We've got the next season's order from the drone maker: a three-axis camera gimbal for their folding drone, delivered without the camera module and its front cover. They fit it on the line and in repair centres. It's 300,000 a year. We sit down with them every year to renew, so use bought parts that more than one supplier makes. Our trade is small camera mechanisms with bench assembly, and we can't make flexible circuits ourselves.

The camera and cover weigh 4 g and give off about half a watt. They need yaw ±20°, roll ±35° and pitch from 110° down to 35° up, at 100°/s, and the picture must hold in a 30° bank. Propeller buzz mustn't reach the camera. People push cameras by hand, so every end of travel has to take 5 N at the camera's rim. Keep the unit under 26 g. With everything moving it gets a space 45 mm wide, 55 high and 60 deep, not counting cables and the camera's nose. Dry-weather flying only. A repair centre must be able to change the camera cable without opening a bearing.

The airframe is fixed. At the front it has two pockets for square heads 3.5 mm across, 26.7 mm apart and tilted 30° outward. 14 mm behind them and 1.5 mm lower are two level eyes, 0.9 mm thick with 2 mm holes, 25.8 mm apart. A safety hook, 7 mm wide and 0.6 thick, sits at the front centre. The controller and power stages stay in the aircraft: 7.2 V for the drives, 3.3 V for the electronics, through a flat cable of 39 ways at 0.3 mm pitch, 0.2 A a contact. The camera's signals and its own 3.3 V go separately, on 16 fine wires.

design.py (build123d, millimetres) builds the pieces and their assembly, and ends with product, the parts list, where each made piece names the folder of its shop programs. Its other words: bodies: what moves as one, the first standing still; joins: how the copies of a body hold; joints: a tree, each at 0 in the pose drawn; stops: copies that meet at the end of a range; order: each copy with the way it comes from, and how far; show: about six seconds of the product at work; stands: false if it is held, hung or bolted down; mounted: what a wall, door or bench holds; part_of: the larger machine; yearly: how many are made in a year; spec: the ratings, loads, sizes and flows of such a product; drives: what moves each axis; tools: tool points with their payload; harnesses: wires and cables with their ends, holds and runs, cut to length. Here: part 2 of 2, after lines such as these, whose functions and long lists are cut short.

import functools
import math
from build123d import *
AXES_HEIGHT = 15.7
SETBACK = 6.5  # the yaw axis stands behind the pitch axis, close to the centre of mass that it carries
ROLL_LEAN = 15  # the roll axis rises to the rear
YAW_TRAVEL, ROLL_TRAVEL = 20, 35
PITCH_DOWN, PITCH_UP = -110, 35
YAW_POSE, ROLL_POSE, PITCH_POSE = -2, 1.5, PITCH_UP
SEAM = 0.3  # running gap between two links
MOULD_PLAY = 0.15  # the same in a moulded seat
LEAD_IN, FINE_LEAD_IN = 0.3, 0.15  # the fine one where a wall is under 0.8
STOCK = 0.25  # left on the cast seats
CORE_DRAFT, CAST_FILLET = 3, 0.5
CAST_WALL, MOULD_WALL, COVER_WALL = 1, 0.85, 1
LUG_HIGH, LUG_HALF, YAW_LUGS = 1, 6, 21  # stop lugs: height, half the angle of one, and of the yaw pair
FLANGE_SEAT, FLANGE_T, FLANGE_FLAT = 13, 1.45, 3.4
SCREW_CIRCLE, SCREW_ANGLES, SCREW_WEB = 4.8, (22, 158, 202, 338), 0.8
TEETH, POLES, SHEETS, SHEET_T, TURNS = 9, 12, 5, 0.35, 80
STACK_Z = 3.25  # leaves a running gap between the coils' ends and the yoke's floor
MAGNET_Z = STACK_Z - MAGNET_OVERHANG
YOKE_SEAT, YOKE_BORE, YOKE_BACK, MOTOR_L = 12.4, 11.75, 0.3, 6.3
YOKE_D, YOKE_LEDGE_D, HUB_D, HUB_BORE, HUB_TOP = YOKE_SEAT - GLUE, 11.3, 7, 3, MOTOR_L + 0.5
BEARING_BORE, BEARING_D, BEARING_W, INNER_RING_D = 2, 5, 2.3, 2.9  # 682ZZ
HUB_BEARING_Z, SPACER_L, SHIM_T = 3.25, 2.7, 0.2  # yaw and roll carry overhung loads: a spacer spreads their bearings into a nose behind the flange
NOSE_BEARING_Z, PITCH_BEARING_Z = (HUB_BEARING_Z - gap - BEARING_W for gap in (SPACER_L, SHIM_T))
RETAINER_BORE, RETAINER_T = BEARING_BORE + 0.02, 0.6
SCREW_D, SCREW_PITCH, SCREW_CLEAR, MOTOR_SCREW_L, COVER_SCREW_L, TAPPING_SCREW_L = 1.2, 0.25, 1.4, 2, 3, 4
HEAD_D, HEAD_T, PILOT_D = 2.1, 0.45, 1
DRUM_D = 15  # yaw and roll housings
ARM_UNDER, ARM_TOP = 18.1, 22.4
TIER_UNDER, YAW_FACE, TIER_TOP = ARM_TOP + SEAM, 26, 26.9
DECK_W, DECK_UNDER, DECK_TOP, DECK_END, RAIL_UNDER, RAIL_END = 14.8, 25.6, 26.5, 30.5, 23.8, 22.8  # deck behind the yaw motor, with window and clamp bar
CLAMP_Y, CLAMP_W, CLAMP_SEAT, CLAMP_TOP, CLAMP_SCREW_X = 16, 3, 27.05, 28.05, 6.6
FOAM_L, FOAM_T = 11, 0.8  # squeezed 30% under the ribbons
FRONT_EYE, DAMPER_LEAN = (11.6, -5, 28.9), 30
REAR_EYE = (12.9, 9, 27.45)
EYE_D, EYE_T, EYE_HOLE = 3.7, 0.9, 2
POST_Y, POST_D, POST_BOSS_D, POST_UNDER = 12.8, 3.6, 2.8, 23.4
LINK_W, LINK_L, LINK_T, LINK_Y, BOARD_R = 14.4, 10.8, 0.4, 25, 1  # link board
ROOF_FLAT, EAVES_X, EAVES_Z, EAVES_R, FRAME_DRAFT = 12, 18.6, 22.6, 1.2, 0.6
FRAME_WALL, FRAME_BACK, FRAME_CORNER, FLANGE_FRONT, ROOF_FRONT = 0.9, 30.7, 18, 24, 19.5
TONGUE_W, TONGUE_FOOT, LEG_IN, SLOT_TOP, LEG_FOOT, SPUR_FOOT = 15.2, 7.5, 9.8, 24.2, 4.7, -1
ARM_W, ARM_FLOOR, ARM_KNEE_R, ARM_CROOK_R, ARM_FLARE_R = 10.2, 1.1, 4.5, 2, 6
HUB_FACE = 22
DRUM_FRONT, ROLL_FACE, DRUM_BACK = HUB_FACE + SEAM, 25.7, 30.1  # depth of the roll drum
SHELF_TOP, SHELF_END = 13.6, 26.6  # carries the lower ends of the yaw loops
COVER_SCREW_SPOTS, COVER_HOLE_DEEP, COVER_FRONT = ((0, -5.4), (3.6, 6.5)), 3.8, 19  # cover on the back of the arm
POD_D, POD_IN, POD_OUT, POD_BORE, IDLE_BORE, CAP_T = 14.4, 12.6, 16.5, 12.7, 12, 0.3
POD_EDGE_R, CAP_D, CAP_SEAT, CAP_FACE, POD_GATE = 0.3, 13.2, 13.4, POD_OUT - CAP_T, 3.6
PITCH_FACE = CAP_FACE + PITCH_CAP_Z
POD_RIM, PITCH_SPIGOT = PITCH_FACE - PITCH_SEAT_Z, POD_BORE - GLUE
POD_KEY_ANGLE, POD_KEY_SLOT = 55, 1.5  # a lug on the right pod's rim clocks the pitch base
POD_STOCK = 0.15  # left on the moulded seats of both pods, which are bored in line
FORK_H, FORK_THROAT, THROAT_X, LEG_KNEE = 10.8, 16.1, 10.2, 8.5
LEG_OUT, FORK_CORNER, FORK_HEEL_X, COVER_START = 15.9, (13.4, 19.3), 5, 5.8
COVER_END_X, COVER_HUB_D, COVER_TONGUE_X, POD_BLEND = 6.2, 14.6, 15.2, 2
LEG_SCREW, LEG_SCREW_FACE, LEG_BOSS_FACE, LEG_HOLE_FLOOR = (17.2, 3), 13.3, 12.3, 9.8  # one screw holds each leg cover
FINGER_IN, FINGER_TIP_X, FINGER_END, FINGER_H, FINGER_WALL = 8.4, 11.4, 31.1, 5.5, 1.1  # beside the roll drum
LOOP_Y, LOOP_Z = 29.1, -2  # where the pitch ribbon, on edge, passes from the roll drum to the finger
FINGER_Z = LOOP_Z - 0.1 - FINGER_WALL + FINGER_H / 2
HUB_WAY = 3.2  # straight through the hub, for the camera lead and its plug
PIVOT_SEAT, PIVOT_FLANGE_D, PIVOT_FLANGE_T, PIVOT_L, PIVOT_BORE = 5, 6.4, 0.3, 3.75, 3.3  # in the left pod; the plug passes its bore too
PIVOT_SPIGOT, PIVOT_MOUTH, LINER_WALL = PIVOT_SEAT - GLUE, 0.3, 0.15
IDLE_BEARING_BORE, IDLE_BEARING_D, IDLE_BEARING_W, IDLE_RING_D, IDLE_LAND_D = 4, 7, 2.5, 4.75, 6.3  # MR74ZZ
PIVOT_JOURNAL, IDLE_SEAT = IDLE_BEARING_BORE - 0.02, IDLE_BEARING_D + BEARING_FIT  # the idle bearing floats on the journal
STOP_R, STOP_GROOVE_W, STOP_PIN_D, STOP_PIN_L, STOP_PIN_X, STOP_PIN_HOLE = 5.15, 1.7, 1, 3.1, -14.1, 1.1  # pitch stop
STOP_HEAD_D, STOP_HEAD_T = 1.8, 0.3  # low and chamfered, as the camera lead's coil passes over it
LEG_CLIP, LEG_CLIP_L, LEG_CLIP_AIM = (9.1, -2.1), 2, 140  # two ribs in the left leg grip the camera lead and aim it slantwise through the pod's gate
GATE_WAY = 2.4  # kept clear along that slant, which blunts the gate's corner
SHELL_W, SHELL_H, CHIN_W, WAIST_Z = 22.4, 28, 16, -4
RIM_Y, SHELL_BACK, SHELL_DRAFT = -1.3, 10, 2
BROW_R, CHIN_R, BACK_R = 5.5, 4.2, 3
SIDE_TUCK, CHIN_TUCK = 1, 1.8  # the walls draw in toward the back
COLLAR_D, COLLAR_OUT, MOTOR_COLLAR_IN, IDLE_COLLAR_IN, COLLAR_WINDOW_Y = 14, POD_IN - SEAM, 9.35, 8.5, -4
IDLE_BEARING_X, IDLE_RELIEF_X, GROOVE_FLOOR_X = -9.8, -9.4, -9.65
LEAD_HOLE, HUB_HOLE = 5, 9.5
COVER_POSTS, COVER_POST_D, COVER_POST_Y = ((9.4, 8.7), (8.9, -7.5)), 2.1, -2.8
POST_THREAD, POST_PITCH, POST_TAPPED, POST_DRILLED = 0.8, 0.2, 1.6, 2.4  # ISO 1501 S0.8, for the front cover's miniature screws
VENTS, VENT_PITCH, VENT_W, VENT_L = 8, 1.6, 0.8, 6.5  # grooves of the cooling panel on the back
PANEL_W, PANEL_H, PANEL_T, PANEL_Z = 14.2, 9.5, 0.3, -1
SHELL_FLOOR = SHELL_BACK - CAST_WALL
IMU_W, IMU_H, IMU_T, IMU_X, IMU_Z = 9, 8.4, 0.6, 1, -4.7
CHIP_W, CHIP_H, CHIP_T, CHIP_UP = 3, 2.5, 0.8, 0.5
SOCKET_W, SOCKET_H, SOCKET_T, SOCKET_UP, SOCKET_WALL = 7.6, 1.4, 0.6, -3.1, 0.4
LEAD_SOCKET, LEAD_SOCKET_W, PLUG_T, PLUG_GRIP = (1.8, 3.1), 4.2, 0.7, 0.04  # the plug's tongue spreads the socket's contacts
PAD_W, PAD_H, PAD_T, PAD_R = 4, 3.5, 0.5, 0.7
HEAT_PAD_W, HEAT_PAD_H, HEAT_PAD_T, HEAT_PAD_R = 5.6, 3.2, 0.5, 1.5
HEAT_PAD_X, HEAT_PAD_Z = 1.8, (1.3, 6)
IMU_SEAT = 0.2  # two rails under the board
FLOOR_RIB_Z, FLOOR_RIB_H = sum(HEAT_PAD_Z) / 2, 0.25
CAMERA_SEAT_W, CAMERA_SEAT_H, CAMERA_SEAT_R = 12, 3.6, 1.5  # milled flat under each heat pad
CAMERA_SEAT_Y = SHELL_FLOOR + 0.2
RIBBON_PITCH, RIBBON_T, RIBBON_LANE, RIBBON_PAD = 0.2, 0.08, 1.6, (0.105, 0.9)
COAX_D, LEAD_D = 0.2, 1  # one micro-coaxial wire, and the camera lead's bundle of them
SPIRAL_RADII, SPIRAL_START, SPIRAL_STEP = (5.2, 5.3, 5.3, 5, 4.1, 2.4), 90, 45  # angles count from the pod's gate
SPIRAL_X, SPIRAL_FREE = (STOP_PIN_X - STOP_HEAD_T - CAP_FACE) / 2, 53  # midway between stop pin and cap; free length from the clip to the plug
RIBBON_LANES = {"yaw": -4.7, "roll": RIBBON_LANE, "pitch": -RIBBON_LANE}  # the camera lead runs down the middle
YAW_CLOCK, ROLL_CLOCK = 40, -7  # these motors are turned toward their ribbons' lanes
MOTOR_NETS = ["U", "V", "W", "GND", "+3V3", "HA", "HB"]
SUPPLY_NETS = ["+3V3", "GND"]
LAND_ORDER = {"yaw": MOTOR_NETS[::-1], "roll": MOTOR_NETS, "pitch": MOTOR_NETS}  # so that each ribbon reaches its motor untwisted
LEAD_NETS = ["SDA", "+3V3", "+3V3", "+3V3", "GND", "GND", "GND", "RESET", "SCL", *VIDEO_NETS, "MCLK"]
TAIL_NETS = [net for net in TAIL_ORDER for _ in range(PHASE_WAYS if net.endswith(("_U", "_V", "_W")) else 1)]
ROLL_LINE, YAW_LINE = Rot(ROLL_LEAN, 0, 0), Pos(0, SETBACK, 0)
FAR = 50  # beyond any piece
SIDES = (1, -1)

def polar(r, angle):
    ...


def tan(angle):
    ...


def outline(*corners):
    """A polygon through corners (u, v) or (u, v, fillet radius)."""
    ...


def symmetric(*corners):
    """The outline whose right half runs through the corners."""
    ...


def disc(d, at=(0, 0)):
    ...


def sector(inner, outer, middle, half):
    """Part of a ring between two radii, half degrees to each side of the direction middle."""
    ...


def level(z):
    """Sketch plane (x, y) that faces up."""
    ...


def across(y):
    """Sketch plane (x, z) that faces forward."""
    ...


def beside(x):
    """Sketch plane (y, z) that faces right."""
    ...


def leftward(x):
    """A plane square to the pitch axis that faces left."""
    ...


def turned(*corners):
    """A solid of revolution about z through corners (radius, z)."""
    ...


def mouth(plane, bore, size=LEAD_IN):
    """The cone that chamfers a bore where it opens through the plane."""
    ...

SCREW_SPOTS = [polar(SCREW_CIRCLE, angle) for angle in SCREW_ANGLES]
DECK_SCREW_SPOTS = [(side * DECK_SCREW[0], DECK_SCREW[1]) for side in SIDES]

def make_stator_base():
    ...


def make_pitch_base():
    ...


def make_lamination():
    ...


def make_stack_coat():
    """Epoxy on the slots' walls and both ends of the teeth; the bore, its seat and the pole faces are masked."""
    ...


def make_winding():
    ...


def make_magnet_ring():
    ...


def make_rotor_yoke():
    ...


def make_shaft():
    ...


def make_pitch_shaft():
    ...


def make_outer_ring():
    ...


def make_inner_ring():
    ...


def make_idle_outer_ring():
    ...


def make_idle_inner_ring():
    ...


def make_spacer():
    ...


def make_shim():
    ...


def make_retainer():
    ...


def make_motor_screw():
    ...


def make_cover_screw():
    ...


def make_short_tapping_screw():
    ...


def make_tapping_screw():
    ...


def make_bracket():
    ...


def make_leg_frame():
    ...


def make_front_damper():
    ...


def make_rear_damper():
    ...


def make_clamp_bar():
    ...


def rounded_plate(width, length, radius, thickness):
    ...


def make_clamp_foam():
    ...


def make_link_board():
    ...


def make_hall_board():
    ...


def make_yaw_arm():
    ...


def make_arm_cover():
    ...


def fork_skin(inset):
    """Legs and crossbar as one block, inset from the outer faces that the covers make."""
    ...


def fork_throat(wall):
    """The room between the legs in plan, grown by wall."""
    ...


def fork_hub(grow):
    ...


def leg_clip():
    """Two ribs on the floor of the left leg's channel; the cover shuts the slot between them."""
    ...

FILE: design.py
@functools.cache
def fork_moulding():
    yoke_back, floor, idle_floor = ROLL_FACE - MOTOR_L, FORK_THROAT + MOULD_WALL, POD_IN + MOULD_WALL
    half = FORK_H / 2 - MOULD_WALL
    with BuildPart() as channel:  # cable channel round the outside, under the covers
        extrude(beside(0) * outline((COVER_START, 0.2 - half), (HUB_FACE, -half), (HUB_FACE, half), (COVER_START, half - 0.2)), FAR, both=True)
        extrude(fork_throat(MOULD_WALL + 0.05), FAR, both=True, mode=Mode.SUBTRACT)
        extrude(across(HUB_FACE) * disc(YOKE_D + MOULD_PLAY + 2 * MOULD_WALL), HUB_FACE - FORK_THROAT, taper=-1, mode=Mode.SUBTRACT)
        with BuildSketch(beside(0)):  # bosses for the covers' screws, joined to the top wall
            with Locations((LEG_SCREW[0], FORK_H / 2)):
                SlotCenterToCenter(FORK_H - 2 * LEG_SCREW[1], 2 * SCREW_D + 0.3, rotation=90)
        extrude(amount=LEG_BOSS_FACE, both=True, taper=0.7, mode=Mode.SUBTRACT)
    with BuildPart() as hub:
        add(fork_hub(0))
        add(channel.part, mode=Mode.SUBTRACT)
    with BuildPart() as pod:
        extrude(beside(POD_IN - 0.1) * disc(POD_D), POD_OUT - POD_IN + 0.1)
        fillet(pod.edges().group_by(Axis.X)[-1], POD_EDGE_R)
        seam = outline((POD_RIM, POD_D / 2 - 0.08), (POD_RIM + 0.16, POD_D / 2 + 0.08), (POD_RIM - 0.16, POD_D / 2 + 0.08))  # as at the pitch base
        revolve(Rot(40, 0, 0) * seam, Axis.X, 280, mode=Mode.SUBTRACT)
    with BuildPart() as fork:
        add(fork_skin(0))
        split(bisect_by=across(COVER_START))
        add(fork_skin(COVER_WALL))
        add(channel.part, mode=Mode.SUBTRACT)
        add([hub.part, pod.part.mirror(Plane.YZ), leg_clip()])
        extrude(beside(POD_IN - 0.1) * disc(POD_D), POD_RIM + POD_STOCK - POD_IN + 0.1)
        extrude(beside(POD_RIM) * sector(POD_BORE / 2 + 0.25, POD_D / 2, 90 - POD_KEY_ANGLE, 7.5), CAP_FACE - POD_RIM - 0.05)
        extrude(fork_throat(0), POD_D, both=True, taper=-0.6, mode=Mode.SUBTRACT)
        # Hub: seat of the roll rotor, the lead's way through it, and the roll stops
        extrude(across(yoke_back) * disc(YOKE_D + MOULD_PLAY), -MOTOR_L, mode=Mode.SUBTRACT)
        add(mouth(Plane(origin=(0, HUB_FACE, 0), z_dir=(0, 1, 0)), YOKE_D + MOULD_PLAY), mode=Mode.SUBTRACT)
        extrude(across(yoke_back) * disc(YOKE_SEAT - 1.4), yoke_back - floor, taper=25, mode=Mode.SUBTRACT)
        lead_way = outline((floor, -HUB_WAY / 2), (HUB_FACE, -HUB_WAY / 2 - 0.1), (HUB_FACE, HUB_WAY / 2 + 0.1), (floor, HUB_WAY / 2))
        extrude(beside(0) * lead_way, DRUM_D / 2 + 1, both=True, mode=Mode.SUBTRACT)
        extrude(across(DRUM_FRONT) * sector(1, DRUM_D / 2 + 0.75, 90, ROLL_TRAVEL + LUG_HALF), LUG_HIGH + SEAM, mode=Mode.SUBTRACT)
        # Right pod: the pitch motor goes in from outside, until its base lies on the rim
        extrude(beside(0) * disc(POD_BORE - 2 * POD_STOCK), FAR, mode=Mode.SUBTRACT)
        # Left pod: room for the camera lead's coil, idle pivot, stop pin and the cap's rebate
        extrude(beside(-idle_floor) * disc(IDLE_BORE), -FAR, mode=Mode.SUBTRACT)
        with BuildSketch(beside(-idle_floor - 0.05)):
            with Locations(Pos(*LEG_CLIP) * Rot(0, 0, LEG_CLIP_AIM) * Pos(POD_GATE, 0)):
                Rectangle(POD_GATE, GATE_WAY, align=(Align.MIN, Align.CENTER))
        extrude(amount=-FAR, mode=Mode.SUBTRACT)
        extrude(beside(-CAP_FACE) * disc(CAP_SEAT), -FAR, mode=Mode.SUBTRACT)
        extrude(beside(-idle_floor) * disc(STOP_PIN_D + 2 * MOULD_WALL, (-STOP_R, 0)), STOP_PIN_X + idle_floor)
        extrude(beside(STOP_PIN_X) * disc(STOP_HEAD_D + 0.3, (-STOP_R, 0)), -FAR, mode=Mode.SUBTRACT)
        extrude(beside(0) * disc(PIVOT_SEAT - 2 * POD_STOCK), -FAR, mode=Mode.SUBTRACT)
        add(mouth(leftward(-idle_floor), PIVOT_SEAT - 2 * POD_STOCK, FINE_LEAD_IN + POD_STOCK), mode=Mode.SUBTRACT)
        add(mouth(beside(POD_RIM + POD_STOCK), POD_BORE - 2 * POD_STOCK, 0.1 + 2 * POD_STOCK), mode=Mode.SUBTRACT)
        extrude(beside(0) * disc(STOP_PIN_HOLE, (-STOP_R, 0)), -FAR, mode=Mode.SUBTRACT)
        for side in SIDES:  # gates from the channel into the pods, and the holes for the covers' screws
            with Locations((side * (idle_floor + 0.05 + 2), POD_D / 2 - 0.7, 0)):
                Box(4, 2, POD_GATE, mode=Mode.SUBTRACT)
            extrude(beside(side * LEG_HOLE_FLOOR) * disc(PILOT_D, LEG_SCREW), side * FAR, mode=Mode.SUBTRACT)
    return fork.part


def make_fork():
    with BuildPart() as fork:
        add(fork_moulding())
        with BuildSketch(beside(POD_RIM)):  # the rim is faced all round but for its lug
            Circle(POD_D / 2 + 0.1)
            with PolarLocations(POD_BORE / 2, 1, start_angle=90 - POD_KEY_ANGLE):
                Rectangle(POD_BORE / 2, POD_KEY_SLOT - MOULD_PLAY, mode=Mode.SUBTRACT)
        extrude(amount=FAR, mode=Mode.SUBTRACT)
        extrude(beside(0) * disc(POD_BORE), FAR, mode=Mode.SUBTRACT)
        extrude(beside(0) * disc(PIVOT_SEAT), -FAR, mode=Mode.SUBTRACT)
    return fork.part


@functools.cache
def leg_cover():
    """The outer skin of the right leg and of half the crossbar."""
    radius = POD_D / 2
    with BuildPart() as blend:  # sweeps up from the leg to the pod's end
        revolve(outline((LEG_OUT - 0.6, radius), (POD_OUT - POD_EDGE_R, radius), (LEG_OUT - 0.4, radius + POD_BLEND), (LEG_OUT - 0.6, radius + POD_BLEND)), Axis.X)
        Box(FAR, FAR, FORK_H - 1.2, align=(Align.CENTER, Align.MIN, Align.CENTER), mode=Mode.INTERSECT)
    with BuildPart() as cover:
        add([fork_skin(0), blend.part])
        add(fork_skin(COVER_WALL), mode=Mode.SUBTRACT)
        split(bisect_by=across(COVER_START + 0.05), keep=Keep.BOTTOM)
        split(bisect_by=beside(COVER_END_X))
        extrude(beside(0) * disc(POD_D + 0.1), FAR, mode=Mode.SUBTRACT)
        extrude(across(FAR) * disc(COVER_HUB_D), FAR, mode=Mode.SUBTRACT)
        extrude(beside(LEG_BOSS_FACE) * disc(POST_BOSS_D, LEG_SCREW), LEG_SCREW_FACE - LEG_BOSS_FACE)
        extrude(beside(LEG_SCREW_FACE) * disc(HEAD_D + 0.1, LEG_SCREW), FAR, mode=Mode.SUBTRACT)
        extrude(beside(0) * disc(SCREW_CLEAR, LEG_SCREW), FAR, mode=Mode.SUBTRACT)
    return cover.part


def make_left_cover():
    with BuildPart() as cover:
        mirror(leg_cover(), about=Plane.YZ)
        with BuildSketch(beside(-COVER_TONGUE_X)):  # tongue that closes the pod's gate under the cap and locates the cover
            add(sector(IDLE_BORE / 2 + 0.3, POD_D / 2 + 0.2, 0, 30))
            Rectangle(FAR, POD_GATE - 0.1, mode=Mode.INTERSECT)
        extrude(amount=COVER_TONGUE_X - CAP_FACE + 0.1)
    return cover.part


def finger(wall):
    """The finger that leads the pitch ribbon and the camera lead back to the roll drum; with a wall, its groove."""
    root_x, root_y = FORK_CORNER[0] - 0.5, FORK_CORNER[1] - 1
    with BuildPart() as piece:
        plan = outline((FINGER_IN - wall, root_y), (root_x - wall, root_y), (FINGER_TIP_X - wall, FINGER_END - wall, 1.2 - wall), (FINGER_IN - wall, FINGER_END - wall))
        extrude(level(FINGER_Z) * plan, FINGER_H / 2 - wall, both=True)
        draft(piece.faces().filter_by(Axis.Z), beside(FINGER_IN), 1)
    return piece.part


def make_right_cover():
    with BuildPart() as cover:
        add(finger(0))
        add(fork_skin(COVER_WALL / 2), mode=Mode.SUBTRACT)
        add(leg_cover())
        add(finger(FINGER_WALL), mode=Mode.SUBTRACT)
        with Locations((FINGER_IN, HUB_FACE, FINGER_Z)):  # the groove runs out at the cover's edge
            Box(FINGER_IN, FINGER_H, FINGER_H, align=(Align.MAX, Align.CENTER, Align.CENTER), mode=Mode.SUBTRACT)
    return cover.part


def make_pod_cap():
    with BuildPart() as cap:
        extrude(disc(CAP_D), CAP_T)
    return cap.part


PIVOT_OUTSIDE = [  # from the tip over journal and spigot to the flange
    (PIVOT_JOURNAL / 2 - 0.1, PIVOT_L), (PIVOT_JOURNAL / 2, PIVOT_L - LEAD_IN), (PIVOT_JOURNAL / 2, MOULD_WALL),
    (PIVOT_SPIGOT / 2, MOULD_WALL), (PIVOT_SPIGOT / 2, 0), (PIVOT_FLANGE_D / 2, 0),
]


def make_idle_pivot():
    bore, face = PIVOT_BORE / 2, -PIVOT_FLANGE_T
    return turned(*PIVOT_OUTSIDE, (PIVOT_FLANGE_D / 2, face), (bore + PIVOT_MOUTH, face), (bore, face + PIVOT_MOUTH), (bore, PIVOT_L - 0.1), (bore + 0.1, PIVOT_L))


def make_pivot_liner():
    """A length of tube, flared into both mouths of the pivot."""
    outer, inner, length = PIVOT_BORE / 2, PIVOT_BORE / 2 - LINER_WALL, PIVOT_FLANGE_T + PIVOT_L
    return turned(
        (inner, 0.1), (inner + 0.1, 0), (outer + 0.1, 0), (outer, 0.1),
        (outer, length - PIVOT_MOUTH), (outer + PIVOT_MOUTH, length), (inner + PIVOT_MOUTH, length), (inner, length - PIVOT_MOUTH),
    )


STOP_PIN_OUTLINE = [
    (0, -STOP_HEAD_T), (STOP_HEAD_D / 2 - FINE_LEAD_IN, -STOP_HEAD_T), (STOP_HEAD_D / 2, FINE_LEAD_IN - STOP_HEAD_T), (STOP_HEAD_D / 2, 0),
    (STOP_PIN_D / 2, 0), (STOP_PIN_D / 2, STOP_PIN_L - LEAD_IN), (STOP_PIN_D / 2 - 0.1, STOP_PIN_L), (0, STOP_PIN_L),
]


def make_stop_pin():
    return turned(*STOP_PIN_OUTLINE)


# ---------------------------------------------------------------- camera shell


def shell_rim(inset, y=RIM_Y):
    """The shell's outline at the depth y, inset from its outer faces."""
    deep = (y - RIM_Y) / (SHELL_BACK - RIM_Y)
    side, chin = SHELL_W / 2 - inset - deep * SIDE_TUCK, CHIN_W / 2 - 0.75 * inset - deep * CHIN_TUCK
    top = SHELL_H / 2 - inset - (y - RIM_Y) * tan(SHELL_DRAFT)
    return across(y) * symmetric((chin, -top, CHIN_R - inset), (side, WAIST_Z + 0.15 * inset, 15 - inset), (side, top, BROW_R - inset))


def shell_tub(inset):
    """The shell as a solid, inset from its outer faces."""
    with BuildPart() as tub:
        loft([shell_rim(inset), shell_rim(inset, SHELL_BACK - inset)], ruled=True)
        fillet(tub.edges().group_by(Axis.Y)[-1], BACK_R - inset)
    return tub.part


POST_SPOTS = [(side * x, z) for x, z in COVER_POSTS for side in SIDES]


def stop_groove():
    """The ring groove of the left collar; its two ribs are the pitch stops"""
    deep = COLLAR_OUT + GROOVE_FLOOR_X
    with BuildPart() as groove:
        extrude(beside(-COLLAR_OUT) * disc(2 * STOP_R + STOP_GROOVE_W), deep, taper=CORE_DRAFT)
        extrude(beside(-COLLAR_OUT) * disc(2 * STOP_R - STOP_GROOVE_W), deep, taper=-CORE_DRAFT, mode=Mode.SUBTRACT)
        fillet(groove.edges().group_by(Axis.X)[-1], CAST_FILLET)
        with BuildSketch(beside(-COLLAR_OUT)):
            for side, pitch in zip(SIDES, (PITCH_UP, PITCH_DOWN)):
                with Locations(Rot(0, 0, 180 + ROLL_LEAN + pitch) * Pos(STOP_R, side * (STOP_PIN_D + CAST_WALL) / 2)):
                    Rectangle(STOP_R, CAST_WALL)
        extrude(amount=deep, mode=Mode.SUBTRACT)
    return groove.part


def idle_core():
    """The idle bearing's seat as it is cast, with its lead-in."""
    seat, deep = IDLE_BEARING_D / 2, COLLAR_OUT + IDLE_BEARING_X - STOCK
    return leftward(-COLLAR_OUT) * turned((0, -deep), (seat - STOCK - deep * tan(CORE_DRAFT), -deep), (seat - STOCK, -STOCK - LEAD_IN), (seat + LEAD_IN, 0), (0, 0))


@functools.cache
def shell_casting():
    radius, yoke_back = COLLAR_D / 2, PITCH_FACE - MOTOR_L
    with BuildPart() as fittings:  # collars and posts run on to the back wall, so that the core draws
        extrude(beside(0) * outline((0, -radius), (SHELL_BACK, -radius - 0.3), (SHELL_BACK, radius + 0.3), (0, radius)), COLLAR_OUT, both=True)
        add(shell_tub(CAST_WALL / 2), mode=Mode.INTERSECT)
        extrude(beside(0) * disc(COLLAR_D), COLLAR_OUT, both=True)
        lean = COLLAR_D * tan(1.2)
        extrude(outline(
            (MOTOR_COLLAR_IN - lean, COLLAR_D), (lean - IDLE_COLLAR_IN, COLLAR_D), (-lean - IDLE_COLLAR_IN, -COLLAR_D), (MOTOR_COLLAR_IN + lean, -COLLAR_D),
        ), FAR, both=True, mode=Mode.SUBTRACT)
    with BuildPart() as posts:
        for spot in COVER_POSTS:
            extrude(across(RIM_Y) * disc(COVER_POST_D, spot), RIM_Y - SHELL_BACK, taper=-1)
        add(shell_tub(CAST_WALL / 2), mode=Mode.INTERSECT)
        for spot in COVER_POSTS:
            extrude(across(RIM_Y) * disc(COVER_POST_D, spot), RIM_Y - COVER_POST_Y, taper=1)
    with BuildPart() as shell:
        add(shell_tub(0))
        add(shell_tub(CAST_WALL), mode=Mode.SUBTRACT)
        extrude(shell_rim(0.65), -0.4, mode=Mode.SUBTRACT)  # rebate for the front cover
        add([fittings.part, posts.part, posts.part.mirror(Plane.YZ)])
        for side in SIDES:  # tabs that locate the front cover
            with Locations((0, RIM_Y + 0.1, side * (SHELL_H / 2 - 0.6))):
                Box(5, 1.2, 0.7)
        with Locations((IMU_X, SHELL_FLOOR, IMU_Z)):
            with GridLocations(IMU_W / 2, 0, 2, 1):
                Box(1.6, 2 * IMU_SEAT, IMU_H - 1)
        with Locations((0, SHELL_FLOOR, FLOOR_RIB_Z)):  # rib across the floor, between the heat pads
            Box(2 * IDLE_COLLAR_IN, 2 * FLOOR_RIB_H, CAST_WALL)
        add([stop_groove(), idle_core()], mode=Mode.SUBTRACT)
        add(mouth(beside(COLLAR_OUT), YOKE_SEAT - 2 * STOCK, LEAD_IN + STOCK), mode=Mode.SUBTRACT)
        extrude(beside(COLLAR_OUT) * disc(YOKE_SEAT - 2 * STOCK), yoke_back + STOCK - COLLAR_OUT, taper=CORE_DRAFT, mode=Mode.SUBTRACT)
        with Locations((yoke_back + STOCK, COLLAR_WINDOW_Y, 0)):  # the window in which the pitch rotor shows
            Box(FAR, FAR, FAR, align=(Align.MIN, Align.MAX, Align.CENTER), mode=Mode.SUBTRACT)
        with BuildSketch(across(SHELL_BACK)):  # cooling panel
            with Locations((0, PANEL_Z)):
                RectangleRounded(PANEL_W, PANEL_H, 1)
                with GridLocations(VENT_PITCH, 0, VENTS, 1):
                    SlotOverall(VENT_L, VENT_W, rotation=90, mode=Mode.SUBTRACT)
        extrude(amount=-PANEL_T)
    return shell.part


def make_camera_shell():
    with BuildPart() as shell:
        add(shell_casting())
        extrude(beside(PITCH_FACE - MOTOR_L) * disc(YOKE_SEAT), MOTOR_L, mode=Mode.SUBTRACT)
        extrude(beside(IDLE_BEARING_X) * disc(IDLE_SEAT), -FAR, mode=Mode.SUBTRACT)
        extrude(beside(IDLE_RELIEF_X) * disc(IDLE_LAND_D), -FAR, mode=Mode.SUBTRACT)
        extrude(beside(0) * disc(LEAD_HOLE), -FAR, mode=Mode.SUBTRACT)
        extrude(beside(0) * disc(HUB_HOLE), FAR, mode=Mode.SUBTRACT)
        with BuildSketch(across(CAMERA_SEAT_Y)):
            with Locations(*[(0, z) for z in HEAT_PAD_Z]):
                RectangleRounded(CAMERA_SEAT_W, CAMERA_SEAT_H, CAMERA_SEAT_R)
        extrude(amount=CAST_WALL, mode=Mode.SUBTRACT)
        for spot in POST_SPOTS:
            extrude(across(COVER_POST_Y) * disc(POST_THREAD - POST_PITCH, spot), -POST_DRILLED, mode=Mode.SUBTRACT)
            extrude(across(COVER_POST_Y) * disc(POST_THREAD, spot), -POST_TAPPED, mode=Mode.SUBTRACT)
    return shell.part


def make_inertial_board():
    return rounded_plate(IMU_W, IMU_H, BOARD_R, IMU_T)


def make_inertial_sensor():
    return rounded_plate(CHIP_W, CHIP_H, 0.1, CHIP_T)


def socket(width):
    with BuildPart() as piece:
        add(rounded_plate(width, SOCKET_H, 0.1, SOCKET_T))
        with Locations((0, 0, SOCKET_T)):
            Box(width - 2 * SOCKET_WALL, SOCKET_H - 2 * SOCKET_WALL, SOCKET_T, mode=Mode.SUBTRACT)
    return piece.part


def make_camera_socket():
    return socket(SOCKET_W)


def make_lead_socket():
    return socket(LEAD_SOCKET_W)


def make_lead_plug():
    """Press-on plug of the camera lead; the wires leave at one end, so that it threads lengthwise."""
    with BuildPart() as plug:
        add(rounded_plate(LEAD_SOCKET_W, SOCKET_H, 0.1, PLUG_T))
        Box(LEAD_SOCKET_W - 2 * SOCKET_WALL, SOCKET_H - 2 * SOCKET_WALL + PLUG_GRIP, SOCKET_T)
    return plug.part


def make_sensor_pad():
    return rounded_plate(PAD_W, PAD_H, PAD_R, PAD_T)


def make_heat_pad():
    return rounded_plate(HEAT_PAD_W, HEAT_PAD_H, HEAT_PAD_R, HEAT_PAD_T)


# ---------------------------------------------------------------- places

BASE = Pos(0, SETBACK, AXES_HEIGHT)
HEAD = BASE * Rot(0, 0, YAW_POSE)
ARM = HEAD * Pos(0, -SETBACK, 0)
DRUM = ARM * ROLL_LINE
FORK = DRUM * Rot(0, -ROLL_POSE, 0)
SHELL = FORK * Rot(-ROLL_LEAN - PITCH_POSE, 0, 0)
YAW_MOTOR = BASE * Pos(0, 0, YAW_FACE) * Rot(0, 180, -YAW_CLOCK)
ROLL_MOTOR = DRUM * Pos(0, ROLL_FACE, 0) * Rot(90, 0, ROLL_CLOCK)
PITCH_MOTOR = FORK * Pos(PITCH_FACE, 0, 0) * Rot(0, -90, 0)
MOTORS = (YAW_MOTOR, ROLL_MOTOR, PITCH_MOTOR)
END_BEARINGS = [motor * Pos(0, 0, z) for motor, z in zip(MOTORS, (NOSE_BEARING_Z, NOSE_BEARING_Z, PITCH_BEARING_Z))]
BEARINGS = [place for motor, end in zip(MOTORS, END_BEARINGS) for place in (end, motor * Pos(0, 0, HUB_BEARING_Z))]
PIVOT = FORK * Pos(-POD_IN - MOULD_WALL, 0, 0) * Rot(0, 90, 0)
IDLE_BEARING = SHELL * Pos(IDLE_BEARING_X, 0, 0) * Rot(0, -90, 0)
MOTOR_SCREWS = [motor * Pos(*spot, -SCREW_WEB) * Rot(180, 0, 0) for motor in (YAW_MOTOR, ROLL_MOTOR) for spot in SCREW_SPOTS]
TAPPING_SCREWS = [BASE * Pos(side * x, y, z) for x, y, z in ((CLAMP_SCREW_X, CLAMP_Y, CLAMP_TOP), (REAR_EYE[0], POST_Y, REAR_EYE[2] + EYE_T / 2)) for side in SIDES]
SHORT_SCREWS = [*[BASE * Pos(*spot, DECK_TOP) for spot in DECK_SCREW_SPOTS], *[FORK * Pos(side * LEG_SCREW_FACE, *LEG_SCREW) * Rot(0, side * 90, 0) for side in SIDES]]
IMU = SHELL * Pos(IMU_X, SHELL_FLOOR - IMU_SEAT, IMU_Z) * Rot(90, 0, 0)

if __name__ == "__main__":
    motor_base, hall_board, lamination, winding = make_stator_base(), make_hall_board(), make_lamination(), make_winding()
    yoke, magnet_ring, shaft, spacer, retainer = make_rotor_yoke(), make_magnet_ring(), make_shaft(), make_spacer(), make_retainer()
    outer_ring, inner_ring, motor_screw, tapping_screw = make_outer_ring(), make_inner_ring(), make_motor_screw(), make_tapping_screw()
    front_damper, rear_damper, pod_cap, heat_pad = make_front_damper(), make_rear_damper(), make_pod_cap(), make_heat_pad()
    cover_screw, short_screw, stack_coat = make_cover_screw(), make_short_tapping_screw(), make_stack_coat()
    assembly = Compound(children=[
        BASE * make_bracket(),  # Bracket-1
        BASE * make_leg_frame(),  # Leg frame-1
        *[BASE * Pos(side * FRONT_EYE[0], *FRONT_EYE[1:]) * Rot(0, side * DAMPER_LEAN, 0) * front_damper for side in SIDES],  # Front damper

        *[BASE * Pos(side * REAR_EYE[0], *REAR_EYE[1:]) * rear_damper for side in SIDES],  # Rear damper
        BASE * Pos(0, LINK_Y, DECK_TOP) * make_link_board(),  # Link board-1
        BASE * Pos(0, CLAMP_Y, DECK_TOP) * make_clamp_foam(),  # Clamp foam-1
        BASE * Pos(0, CLAMP_Y, DECK_TOP) * make_clamp_bar(),  # Clamp bar-1
        *[place * tapping_screw for place in TAPPING_SCREWS],  # Tapping screw
        *[place * short_screw for place in SHORT_SCREWS],  # Short tapping screw
        ARM * make_yaw_arm(),  # Yaw arm-1
        ARM * make_arm_cover(),  # Arm cover-1
        *[DRUM * Pos(x, DRUM_BACK + COVER_WALL, z) * Rot(-90, 0, 0) * cover_screw for x, z in COVER_SCREW_SPOTS],  # Cover screw
        FORK * make_fork(),  # Fork-1
        FORK * make_right_cover(),  # Right cover-1
        FORK * make_left_cover(),  # Left cover-1
        *[FORK * Rot(0, side * 90, 0) * Pos(0, 0, CAP_FACE) * pod_cap for side in SIDES],  # Pod cap
        PIVOT * make_idle_pivot(),  # Idle pivot-1
        PIVOT * Pos(0, 0, -PIVOT_FLANGE_T) * make_pivot_liner(),  # Pivot liner-1
        FORK * Pos(STOP_PIN_X, -STOP_R, 0) * Rot(0, 90, 0) * make_stop_pin(),  # Stop pin-1
        SHELL * make_camera_shell(),  # Camera shell-1
        IMU * make_inertial_board(),  # Inertial board-1
        IMU * Pos(0, CHIP_UP, IMU_T) * make_inertial_sensor(),  # Inertial sensor-1
        IMU * Pos(0, SOCKET_UP, IMU_T) * make_camera_socket(),  # Camera socket-1
        IMU * Pos(*LEAD_SOCKET, IMU_T) * make_lead_socket(),  # Lead socket-1
        IMU * Pos(*LEAD_SOCKET, IMU_T + SOCKET_T) * make_lead_plug(),  # Lead plug-1
        IMU * Pos(0, CHIP_UP, IMU_T + CHIP_T) * make_sensor_pad(),  # Sensor pad-1
        *[SHELL * Pos(HEAT_PAD_X, CAMERA_SEAT_Y, z) * Rot(90, 0, 0) * heat_pad for z in HEAT_PAD_Z],  # Heat pad
        *[motor * motor_base for motor in (YAW_MOTOR, ROLL_MOTOR)],  # Stator base
        PITCH_MOTOR * make_pitch_base(),  # Pitch base-1
        *[motor * Pos(0, 0, FLANGE_T) * hall_board for motor in MOTORS],  # Hall board
        *[motor * Pos(0, 0, STACK_Z + k * SHEET_T) * lamination for motor in MOTORS for k in range(SHEETS)],  # Lamination
        *[motor * stack_coat for motor in MOTORS],  # Stack coat
        *[motor * winding for motor in MOTORS],  # Winding
        *[motor * yoke for motor in MOTORS],  # Rotor yoke
        *[motor * Pos(0, 0, MAGNET_Z) * magnet_ring for motor in MOTORS],  # Magnet ring
        *[motor * shaft for motor in (YAW_MOTOR, ROLL_MOTOR)],  # Shaft
        PITCH_MOTOR * make_pitch_shaft(),  # Pitch shaft-1
        *[bearing * Pos(0, 0, BEARING_W) * spacer for bearing in END_BEARINGS[:2]],  # Spacer
        END_BEARINGS[2] * Pos(0, 0, BEARING_W) * make_shim(),  # Shim-1
        *[bearing * Pos(0, 0, -RETAINER_T) * retainer for bearing in END_BEARINGS[:2]],  # Retainer
        *[place * outer_ring for place in BEARINGS],  # Outer ring
        *[place * inner_ring for place in BEARINGS],  # Inner ring
        IDLE_BEARING * make_idle_outer_ring(),  # Idle outer ring-1
        IDLE_BEARING * make_idle_inner_ring(),  # Idle inner ring-1
        *[place * motor_screw for place in MOTOR_SCREWS],  # Motor screw
    ])

# ---------------------------------------------------------------- product


def at(frame, x=0, y=0, z=0):
    return [round(v, 3) for v in (frame * Pos(x, y, z)).position]


def way(frame, x=0, y=0, z=0):
    return [round(v, 5) for v in ((frame * Pos(x, y, z)).position - frame.position).normalized()]


def copies(name, *numbers):
    return [f"{name}-{n}" for n in numbers]


def stack(n):
    return copies("Lamination", *range((n - 1) * SHEETS + 1, n * SHEETS + 1))


BASES = {1: "Stator base-1", 2: "Stator base-2", 3: "Pitch base-1"}
SHAFTS = {1: "Shaft-1", 2: "Shaft-2", 3: "Pitch shaft-1"}
SPACERS = {1: "Spacer-1", 2: "Spacer-2", 3: "Shim-1"}
RETAINERS = {1: ["Retainer-1"], 2: ["Retainer-2"], 3: []}  # nothing hangs on the pitch shaft: the shell lies between the pods


def stator(n):
    return [BASES[n], f"Hall board-{n}", *stack(n), f"Stack coat-{n}", f"Winding-{n}", SPACERS[n], *copies("Outer ring", 2 * n - 1, 2 * n)]


def rotor(n):
    return [f"Rotor yoke-{n}", f"Magnet ring-{n}", SHAFTS[n], *RETAINERS[n], *copies("Inner ring", 2 * n - 1, 2 * n)]


def motor_joins(n):
    base, shaft, yoke, sheets = BASES[n], SHAFTS[n], f"Rotor yoke-{n}", stack(n)
    return [
        *[[lower, upper, "glue"] for lower, upper in zip(sheets, sheets[1:])],  # cured under a weight, on a mandrel with the tube's flat
        [f"Stack coat-{n}", sheets[-1], "glue"], [f"Winding-{n}", f"Stack coat-{n}", "glue"],  # the coat is fused on; the coils are wound tight and varnished
        *[[copy, base, "glue"] for copy in (f"Hall board-{n}", *sheets, *copies("Outer ring", 2 * n - 1, 2 * n))],
        [f"Winding-{n}", f"Hall board-{n}", "solder"],
        [yoke, shaft, "press"],
        # Inner rings and retainer slide on. The compound sets while a dead weight of 1.5 N stands on the last of them, which is the preload
        *[[copy, shaft, "glue"] for copy in (*copies("Inner ring", 2 * n - 1, 2 * n), *RETAINERS[n])],
        [f"Magnet ring-{n}", yoke, "glue"],  # at any angle: each joint's zero is calibrated against its stops
    ]


def put(names, direction, travel=10):
    return {"put": names if isinstance(names, list) else [names], "from": direction, "travel": travel}


def motor_steps(name, n):
    top, under = way(MOTORS[n - 1], z=1), way(MOTORS[n - 1], z=-1)
    return [
        {"group": f"{name} stack", "steps": [
            {"put": stack(n)[:1]}, *[put(sheet, top) for sheet in stack(n)[1:]], {"put": [f"Stack coat-{n}"], "in_place": "poured"}, {"put": [f"Winding-{n}"], "in_place": "wound"},
        ]},
        {"group": f"{name} rotor", "steps": [{"put": [f"Rotor yoke-{n}"]}, put(SHAFTS[n], top), put(f"Magnet ring-{n}", under)]},
        {"group": f"{name} Hall board", "steps": [{"put": [f"Hall board-{n}"]}]},  # takes its ribbon while it lies free: the pitch base covers the land
        {"group": f"{name} motor", "steps": [
            {"put": [BASES[n]]}, put(f"@{name} Hall board", top), put(f"@{name} stack", top),
            put([f"Outer ring-{2 * n}", f"Inner ring-{2 * n}"], under), put(SPACERS[n], under), put([f"Outer ring-{2 * n - 1}", f"Inner ring-{2 * n - 1}"], under),
            put(f"@{name} rotor", top), *[put(retainer, under) for retainer in RETAINERS[n]],
        ]},
    ]


def made(folder, material, finish):
    return {"folder": folder, "material": material, "finish": finish}


def bought_screw(kind, length, pitch):
    thread = {"male": True, "d": SCREW_D, "pitch": pitch, "from": [0, 0, 0], "to": [0, 0, -length]}
    return {"bought": f"{kind} M{SCREW_D} x {length}, thin head, cross recess", "material": "steel", "finish": "blackened steel", "threads": [thread]}


BLACK_PLASTIC, BLACK_PAINT = "#1c1c1e plastic", "#1c1c1e paint"
MOTOR_BEARING, PIVOT_BEARING = "shielded stainless miniature ball bearing S682ZZ, 2 x 5 x 2.3", "shielded stainless miniature ball bearing SMR74ZZ, 4 x 7 x 2.5"
CENTRE = at(ARM)
ABOVE, BELOW, BEHIND = [0, 0, 1], [0, 0, -1], [0, 1, 0]
DAMPERS = [*copies("Front damper", 1, 2), *copies("Rear damper", 1, 2)]

# 80 turns a tooth give 4.3 mN m an ampere of crest current and 6.2 ohms a phase. A motor that holds still keeps the crest in one phase:
# 0.24 A at rated torque, and 0.6 A at the peak, of the 0.67 A that 7.2 V drives.
RATED_TORQUE, PEAK_TORQUE, PHASE_AMPS, SPEED = 0.001, 0.0024, 0.24, 100
CAMERA_AMPS = 0.15


def axis_net(axis, net):
    return net if net in SUPPLY_NETS else f"{axis.upper()}_{net}"


def land(board, ref, out, **words):
    return {"board": board, "ref": ref, "out": out, **words}


def stuck(copy, frame, spot, along, row, after="@head"):
    """A place where a ribbon's adhesive backing holds it."""
    return {"by": "tape", "on": copy, "at": at(frame, *spot), "along": way(frame, *along), "row": way(frame, *row), "after": after}


def glued(copy, frame, spot, along):
    """A place where a dab of soft glue holds the camera lead."""
    return {"by": "glue", "on": copy, "at": at(frame, *spot), "along": way(frame, *along)}


def dressed(*via):
    return {"via": list(via), "dressed": True}


RIBBON_Z, CLIP_Z = CLAMP_SEAT + RIBBON_T / 2, CLAMP_TOP + LEAD_D / 2
RIBBON_BOW = (CLAMP_Y + 2.6, RIBBON_Z + 0.5)  # a low bow behind the clamp bar keeps pull off the solder
FLOOR_Z, SHELF_Z, SHELF_HOLD = ARM_UNDER + ARM_FLOOR + 0.15, SHELF_TOP + 0.2, SHELF_END - 0.6


def yaw_loop(lane):
    """From the clamp bar forward, down through the deck's window, and back onto the arm's shelf."""
    return ["clamp", 16.5, at(BASE, lane, 12, RIBBON_Z), at(BASE, lane, 8.8, (RIBBON_Z + FLOOR_Z) / 2), at(HEAD, lane, 12, FLOOR_Z + 0.3), "arm"]


def pitch_coil():
    """From the leg's clip loosely round the pitch axis like a clock spring, then through the idle pivot and across the shell."""
    turn = [at(FORK, SPIRAL_X, *polar(radius, SPIRAL_START + k * SPIRAL_STEP)) for k, radius in enumerate(SPIRAL_RADII)]
    return ["leg", SPIRAL_FREE, at(FORK, -14.4, 5.5, 1), *turn, at(FORK, -13.5, 0.7, 0.3), at(FORK, -9.5, 0, 0), at(SHELL, -5, 3.5, 0), "camera"]


def motor_ribbon(n, axis, holds, runs):
    cores = [
        [net if net in SUPPLY_NETS else f"{axis_net(axis, net)}>{net}", str(pin), str(MOTOR_NETS.index(net) + 1), "black", PHASE_AMPS if net in MOTOR_NETS[:3] else 0.005]
        for pin, net in enumerate(LAND_ORDER[axis], 1)
    ]
    return {
        "name": f"{axis.capitalize()} ribbon", "after": "Link board-1",
        "ends": {"link": land("Link board-1", f"J{n + 1}", [0, -1, 0]), "motor": land(f"Hall board-{n}", "J1", way(MOTORS[n - 1], y=1), after=f"Hall board-{n}")},
        # Stuck on the foam, and then pressed into it by the screwed clamp bar
        "holds": {"clamp": stuck("Clamp foam-1", BASE, (RIBBON_LANES[axis], CLAMP_Y - 0.5, RIBBON_Z), (0, -1, 0), (1, 0, 0), "Link board-1"), **holds},
        "runs": [["link", 4.5, at(BASE, RIBBON_LANES[axis], *RIBBON_BOW), "clamp"], *runs],
        "cables": [{"kind": f"FFC {len(MOTOR_NETS)}-way {RIBBON_PITCH} pitch black", "d": RIBBON_T, "from": "link", "to": "motor", "cores": cores}],
    }


# The aircraft's main board is the source of every rail, and cuts the drives when a joint is blocked:
#   phases   7.2 V from three bridges, 0.24 A a phase: 39-way tail, link board, the motor's ribbon, Hall board, winding
#   +3V3     20 mA for six Hall sensors, by the tail and the ribbons; 0.15 A for camera and inertial sensor, by three wires of the camera lead
#   signals  two Hall voltages a motor, by ribbon and tail, to the main board's analogue inputs;
#            two MIPI lanes with their clock, master clock, reset, and the I2C bus of camera and inertial sensor, by the camera lead
HARNESSES = [
    motor_ribbon(1, "yaw", {}, [["clamp", 13.6, at(BASE, RIBBON_LANES["yaw"] - 0.4, 9, RIBBON_Z + 0.6), at(YAW_MOTOR, 0, 7.2, -0.2), "motor"]]),
    motor_ribbon(2, "roll", {
        "arm": stuck("Yaw arm-1", DRUM, (RIBBON_LANE, SHELF_HOLD, SHELF_Z), (0, 1, 0), (1, 0, 0)),
    }, [yaw_loop(RIBBON_LANE), ["arm", 12, at(DRUM, RIBBON_LANE, 28.3, 12.5), at(DRUM, 1.1, 25.3, 9), "motor"]]),
    motor_ribbon(3, "pitch", {
        "arm": stuck("Yaw arm-1", DRUM, (-RIBBON_LANE, SHELF_HOLD, SHELF_Z), (0, 1, 0), (1, 0, 0)),
        "drum": stuck("Yaw arm-1", DRUM, (-3.85, LOOP_Y, 7), (0, 0, -1), (0, 1, 0)),
        "finger": stuck("Right cover-1", FORK, (FINGER_IN + 0.2, LOOP_Y, LOOP_Z), (1, 0, 0), (0, 1, 0), "Right cover-1"),
    }, [
        yaw_loop(-RIBBON_LANE),
        dressed("arm", 0, at(DRUM, -RIBBON_LANE, LOOP_Y, SHELF_Z - 0.3), at(DRUM, -3.85, LOOP_Y, SHELF_Z - 0.3), "drum"),
        ["drum", 19, at(DRUM, -3.2, LOOP_Y, 2), at(DRUM, 1.5, LOOP_Y, LOOP_Z + 0.2), "finger"],
        dressed("finger", 0, at(FORK, 10.1, LOOP_Y, LOOP_Z), at(FORK, 10.1, LOOP_Y, 0), at(FORK, 10.1, 22, 0), at(FORK, 14.5, 8, 0), "motor"),
    ]),
    {
        # Laid from outside once the joints are closed, before covers and caps: in a loop over yaw and over roll, along the finger,
        # and, plug first, through the fork's hub, in a coil round the left pod, and through the idle pivot.
        # The coil comes heat-set on an 8 mm mandrel, so that it has room to open and close. The lead is plugged untwisted with pitch at mid-travel,
        # and then pressed into the leg's clip at a cloth wrap. Its wires lie loose between the holds, so each bends and twists by itself
        "name": "Camera lead", "after": "Lead plug-1",
        "ends": {
            "aircraft": {"on": "Bracket-1", "by": "open", "at": at(BASE, 0, DECK_END + 0.5, CLIP_Z + 0.2), "out": [0, -1, 0], "pitch": COAX_D},  # it runs on to the main board
            "camera": {"on": "Lead socket-1", "drawn": "Lead plug-1", "by": "mould", "at": at(IMU, LEAD_SOCKET[0] - LEAD_SOCKET_W / 2, LEAD_SOCKET[1], IMU_T + SOCKET_T + PLUG_T / 2), "out": way(IMU, x=-1)},
        },
        "holds": {
            "clip": {"by": "Clamp bar-1", "at": at(BASE, 0, CLAMP_Y, CLIP_Z), "along": [0, -1, 0]},
            "arm": glued("Yaw arm-1", DRUM, (0, SHELF_END - 1.6, SHELF_TOP + LEAD_D / 2 + 0.1), (0, 1, 0)),
            "hub": glued("Fork-1", FORK, (FINGER_IN + 0.4, FORK_CORNER[1], -0.8), (-0.3, -1, 0)),
            "fork": glued("Fork-1", FORK, (-8.5, FORK_THROAT + MOULD_WALL + 0.1 + LEAD_D / 2, 0), (-1, 0, 0)),
            "leg": {"by": "Fork-1", "at": at(FORK, -13.9, *LEG_CLIP), "along": way(FORK, -0.2, *polar(1, LEG_CLIP_AIM))},
        },
        "runs": [
            ["aircraft", 15.1, "clip"],
            ["clip", 19, at(BASE, 0, 12, CLIP_Z), at(BASE, 0, 8.8, 24), at(HEAD, 0, 12, FLOOR_Z + 0.8), "arm"],
            ["arm", 35, at(DRUM, 0, LOOP_Y, 11), at(DRUM, -0.5, LOOP_Y, 4), at(DRUM, 3, LOOP_Y, 0), at(FORK, 7.5, LOOP_Y - 0.6, -0.9), at(FORK, FINGER_IN + 0.7, 24.5, -1.2), "hub"],
            ["hub", 17.5, at(FORK, 4, 17.7, -0.3), "fork"],
            ["fork", 12.3, at(FORK, -11.8, 16.3, -1), at(FORK, -13.1, 12, -2.8), "leg"],
            pitch_coil(),
        ],
        "cables": [{
            "kind": "1x0.005 micro coax black", "d": COAX_D, "from": "aircraft", "to": "camera",
            "cores": [[net, str(pin), str(pin), "black", CAMERA_AMPS / 3 if net in SUPPLY_NETS else 0.002]],
        } for pin, net in enumerate(LEAD_NETS, 1)],
    },
    {
        "name": "Tail", "after": "Short tapping screw-1",  # it runs on from the tongue to the aircraft's main board
        "ends": {
            "link": land("Link board-1", "J1", BEHIND),
            "aircraft": {"on": "Leg frame-1", "by": "open", "at": at(BASE, 0, FRAME_BACK + 2.2, TONGUE_FOOT + 1), "out": ABOVE, "row": [-1, 0, 0], "pitch": 0.3},
        },
        "runs": [dressed("link", 0, at(BASE, 0, FRAME_BACK + 2.2, RIBBON_Z + 0.2), "aircraft")],
        "cables": [{"kind": f"FFC {len(TAIL_NETS)}-way 0.3 pitch black", "from": "link", "to": "aircraft", "amps": PHASE_AMPS}],
    },
]

product = {
    "name": "Three-axis drone camera gimbal, without camera",
    "yearly": 300000,
    "part_of": "camera drone",
    "pieces": {
        "Bracket": made("bracket", "PA6-GF30", BLACK_PLASTIC),
        "Leg frame": made("leg_frame", "PA6-GF30", BLACK_PLASTIC),
        "Front damper": made("front_damper", "silicone", "black rubber"),
        "Rear damper": made("rear_damper", "silicone", "black rubber"),
        "Link board": made("link_board", "FR4", "black plastic"),
        "Clamp bar": made("clamp_bar", "PA6-GF30", BLACK_PLASTIC),
        "Yaw arm": made("yaw_arm", "aluminium A380", BLACK_PAINT),
        "Arm cover": made("arm_cover", "PC-ABS", BLACK_PLASTIC),
        "Fork": made("fork", "PA6-GF30", BLACK_PLASTIC),
        "Right cover": made("right_cover", "PC-ABS", BLACK_PLASTIC),
        "Left cover": made("left_cover", "PC-ABS", BLACK_PLASTIC),
        "Pod cap": made("pod_cap", "PC", BLACK_PLASTIC),
        "Idle pivot": made("idle_pivot", "aluminium 6061-T6", "aluminium"),
        "Camera shell": made("camera_shell", "aluminium A380", BLACK_PAINT),
        "Inertial board": made("inertial_board", "FR4", "black plastic"),
        "Sensor pad": made("sensor_pad", "silicone", "#c98f88 rubber"),
        "Heat pad": made("heat_pad", "silicone", "#3a2422 rubber"),
        "Stator base": made("stator_base", "aluminium 6061-T6", "aluminium"),
        "Pitch base": made("pitch_base", "aluminium 6061-T6", "black anodised"),
        "Hall board": made("hall_board", "FR4", "green plastic"),
        "Lamination": made("lamination", "electrical steel M270-35A", "steel"),
        "Rotor yoke": made("rotor_yoke", "free-cutting steel 11SMnPb30", BLACK_PAINT),
        "Shaft": made("shaft", "stainless steel 420", "ground steel"),
        "Pitch shaft": made("pitch_shaft", "stainless steel 420", "ground steel"),
        "Stop pin": made("stop_pin", "stainless steel 304", "stainless steel"),
        "Spacer": made("spacer", "aluminium 6061-T6", "aluminium"),
        "Shim": made("shim", "stainless steel 304", "stainless steel"),
        "Retainer": made("retainer", "stainless steel 303", "stainless steel"),
        # Only the wire is bought; its coils are wound on the stack and drawn as solid blocks
        "Winding": {"bought": f"enamelled copper wire 0.08, motor winding of {TEETH} x {TURNS} turns in star, 7.2 V", "material": "copper", "finish": "copper", "grams": 0.25},
        "Stack coat": {"bought": "epoxy resin powder for slot insulation", "material": "epoxy resin", "finish": "green plastic", "grams": 0.01},
        "Magnet ring": {"bought": f"bonded neodymium motor ring magnet, {POLES} poles, Br 0.75 T", "material": "bonded neodymium", "finish": "dark grey paint", "grams": 0.27},
        "Outer ring": {"bought": MOTOR_BEARING, "material": "stainless steel 440C", "finish": "ground steel", "grams": 0.14},
        "Inner ring": {"bought": MOTOR_BEARING, "material": "stainless steel 440C", "finish": "ground steel", "grams": 0.05},
        "Idle outer ring": {"bought": PIVOT_BEARING, "material": "stainless steel 440C", "finish": "ground steel", "grams": 0.23},
        "Idle inner ring": {"bought": PIVOT_BEARING, "material": "stainless steel 440C", "finish": "ground steel", "grams": 0.1},
        "Inertial sensor": {"bought": "BMI160 six-axis inertial sensor chip, LGA-14, 3.3 V", "material": "epoxy", "finish": "black plastic", "grams": 0.01},
        "Camera socket": {"bought": "board-to-board connector, 2 x 17 ways, 0.4 pitch", "material": "LCP", "finish": "#8f8d88 plastic", "grams": 0.01},
        "Clamp foam": {"bought": f"double-sided foam tape, {CLAMP_W} wide, {FOAM_T} thick", "material": "foam", "finish": "black rubber"},
        "Lead socket": {"bought": "micro-coaxial receptacle, 2 x 8 ways, 0.4 pitch, keyed", "material": "LCP", "finish": "black plastic", "grams": 0.01},
        "Lead plug": {"bought": "micro-coaxial plug, 2 x 8 ways, 0.4 pitch, keyed", "material": "LCP", "finish": "black plastic", "grams": 0.01},
        "Pivot liner": {"bought": f"PTFE tube {PIVOT_BORE} x {PIVOT_BORE - 2 * LINER_WALL:.1f}", "material": "PTFE", "finish": "black plastic"},
        "Motor screw": bought_screw("precision screw with locking patch", MOTOR_SCREW_L, SCREW_PITCH),
        "Cover screw": bought_screw("precision screw with locking patch", COVER_SCREW_L, SCREW_PITCH),
        "Tapping screw": bought_screw("thread-forming screw", TAPPING_SCREW_L, -0.4),
        "Short tapping screw": bought_screw("thread-forming screw", COVER_SCREW_L, -0.4),
    },
    "bodies": {
        "bracket": ["Bracket-1", *stator(1)],
        "arm": ["Yaw arm-1", "Arm cover-1", *copies("Cover screw", 1, 2), *rotor(1), *stator(2), *copies("Motor screw", 5, 6, 7, 8)],
        "fork": ["Fork-1", "Right cover-1", "Left cover-1", "Pod cap-1", "Pod cap-2", "Idle pivot-1", "Idle inner ring-1", "Stop pin-1", *copies("Short tapping screw", 3, 4), *rotor(2), "Pivot liner-1", *stator(3)],
        "shell": ["Camera shell-1", "Idle outer ring-1", "Inertial board-1", "Inertial sensor-1", "Camera socket-1", "Lead socket-1", "Lead plug-1", "Sensor pad-1", "Heat pad-1", "Heat pad-2", *rotor(3)],
    },
    "joins": [
        *motor_joins(1), *motor_joins(2), *motor_joins(3),
        ["Pivot liner-1", "Idle pivot-1", "stake"],  # both ends are flared with a hot cone
        *[[damper, "Bracket-1", "snap"] for damper in DAMPERS],  # the soft head is squeezed through its eye
        ["Link board-1", "Bracket-1", "glue"], ["Clamp foam-1", "Bracket-1", "glue"],
        ["Rotor yoke-1", "Yaw arm-1", "glue"], ["Rotor yoke-3", "Camera shell-1", "glue"],
        *[[copy, "Fork-1", "glue"] for copy in ("Rotor yoke-2", "Pitch base-1", "Idle pivot-1", "Stop pin-1")],
        ["Pod cap-2", "Fork-1", "glue"], ["Pod cap-1", "Pitch base-1", "glue"],  # self-adhesive discs, which peel off; only the rim is tacky, so the lead's coil slides under the cap
        ["Idle outer ring-1", "Camera shell-1", "glue"], ["Inertial board-1", "Camera shell-1", "glue"],
        *[[copy, "Inertial board-1", "solder"] for copy in ("Inertial sensor-1", "Camera socket-1", "Lead socket-1")], ["Lead plug-1", "Lead socket-1", "press"],
        # The pads cling by their own tack, without glue
        *[[copy, "Camera shell-1", "glue"] for copy in copies("Heat pad", 1, 2)], ["Sensor pad-1", "Inertial sensor-1", "glue"],
    ],
    "joints": [
        {"name": "yaw", "type": "hinge", "on": "bracket", "moves": "arm", "at": at(BASE), "axis": ABOVE, "range": [-YAW_TRAVEL - YAW_POSE, YAW_TRAVEL - YAW_POSE]},
        {"name": "roll", "type": "hinge", "on": "arm", "moves": "fork", "at": CENTRE, "axis": way(DRUM, y=-1), "range": [-ROLL_TRAVEL - ROLL_POSE, ROLL_TRAVEL - ROLL_POSE]},
        {"name": "pitch", "type": "hinge", "on": "fork", "moves": "shell", "at": CENTRE, "axis": way(FORK, x=-1), "range": [PITCH_DOWN - PITCH_POSE, PITCH_UP - PITCH_POSE]},
    ],
    "stops": [
        *[{"joint": "yaw", "at": side * YAW_TRAVEL - YAW_POSE, "between": ["Yaw arm-1", "Bracket-1"]} for side in SIDES],
        *[{"joint": "roll", "at": side * ROLL_TRAVEL - ROLL_POSE, "between": ["Fork-1", "Yaw arm-1"]} for side in SIDES],
        *[{"joint": "pitch", "at": end - PITCH_POSE, "between": ["Camera shell-1", "Stop pin-1"]} for end in (PITCH_DOWN, PITCH_UP)],
    ],
    "drives": [
        {"joint": joint, "by": [f"Winding-{n}", f"Magnet ring-{n}"], "rated": RATED_TORQUE, "peak": PEAK_TORQUE, "speed": SPEED, "brake": False}
        for n, joint in enumerate(("yaw", "roll", "pitch"), 1)
    ],
    "tools": [{"on": "Camera shell-1", "at": at(SHELL, y=-5.2), "payload_kg": 0.004}],  # camera module and front cover, which balance the shell about the pitch axis
    "harnesses": HARNESSES,
    "order": [
        *motor_steps("yaw", 1), *motor_steps("roll", 2), *motor_steps("pitch", 3),
        {"group": "sensor board", "steps": [{"put": ["Inertial board-1"]}, put(["Inertial sensor-1", "Camera socket-1", "Lead socket-1"], way(SHELL, y=-1))]},
        {"group": "camera", "steps": [
            {"put": ["Camera shell-1"]}, put(["Idle outer ring-1", "Idle inner ring-1"], way(SHELL, x=-1)),
            *[put(names, way(SHELL, y=-1), 20) for names in ("@sensor board", ["Sensor pad-1", "Heat pad-1", "Heat pad-2"])],
        ]},
        {"group": "pivot", "steps": [{"put": ["Idle pivot-1"]}, put("Pivot liner-1", way(FORK, x=-1))]},
        {"group": "head", "steps": [
            {"put": ["Fork-1"]}, put("@camera", way(FORK, y=-1), 30), put("@pitch motor", way(FORK, x=1)),
            put("@pivot", way(FORK, x=-1)), put("Stop pin-1", way(FORK, x=-1)),  # the idle bearing centres the pivot while its glue sets
        ]},
        {"group": "arm", "steps": [
            {"put": ["Yaw arm-1"]}, put("@roll motor", way(DRUM, y=-1), 40), put(copies("Motor screw", 5, 6, 7, 8), way(DRUM, y=1)), put("@head", way(DRUM, y=-1), 40),
        ]},
        {"put": ["Bracket-1"]}, put("@yaw motor", BELOW), put(copies("Motor screw", 1, 2, 3, 4), ABOVE), put("@arm", BELOW, 20),
        put("Clamp foam-1", ABOVE), put("Link board-1", ABOVE), put("Clamp bar-1", ABOVE), put(copies("Tapping screw", 1, 2), ABOVE),
        put("Lead plug-1", way(SHELL, y=-1), 20),
        *[put(copy, way(FORK, x=1), 15) for copy in ("Right cover-1", "Short tapping screw-3", "Pod cap-1")],
        *[put(copy, way(FORK, x=-1), 15) for copy in ("Left cover-1", "Short tapping screw-4", "Pod cap-2")],
        put("Arm cover-1", way(ARM, y=1, z=0.1), 20), put(copies("Cover screw", 1, 2), way(DRUM, y=1)),
        put("Leg frame-1", BEHIND, 30), put(copies("Tapping screw", 3, 4), ABOVE), put(copies("Short tapping screw", 1, 2), ABOVE),
        *[put(f"Front damper-{n}", way(Rot(0, side * DAMPER_LEAN, 0), z=1)) for n, side in enumerate(SIDES, 1)], put(copies("Rear damper", 1, 2), ABOVE),
    ],
    "show": [
        {"move": {"pitch": -PITCH_POSE}, "seconds": 0.6},
        {"move": {"yaw": YAW_TRAVEL - 2, "roll": ROLL_TRAVEL - 5}, "seconds": 0.8},
        {"move": {"yaw": 4 - YAW_TRAVEL, "roll": 3 - ROLL_TRAVEL}, "seconds": 1.4},
        {"move": {"yaw": -YAW_POSE, "roll": -ROLL_POSE}, "seconds": 0.8},
        {"move": {"pitch": -90 - PITCH_POSE}, "seconds": 1.2},
        {"move": {"pitch": -PITCH_POSE}, "seconds": 1.2},
    ],
    "spec": {"grams": 20, "size": [2 * EAVES_X, None, None], "volts": 7.2},
    "stands": False,
    "mounted": DAMPERS,
}
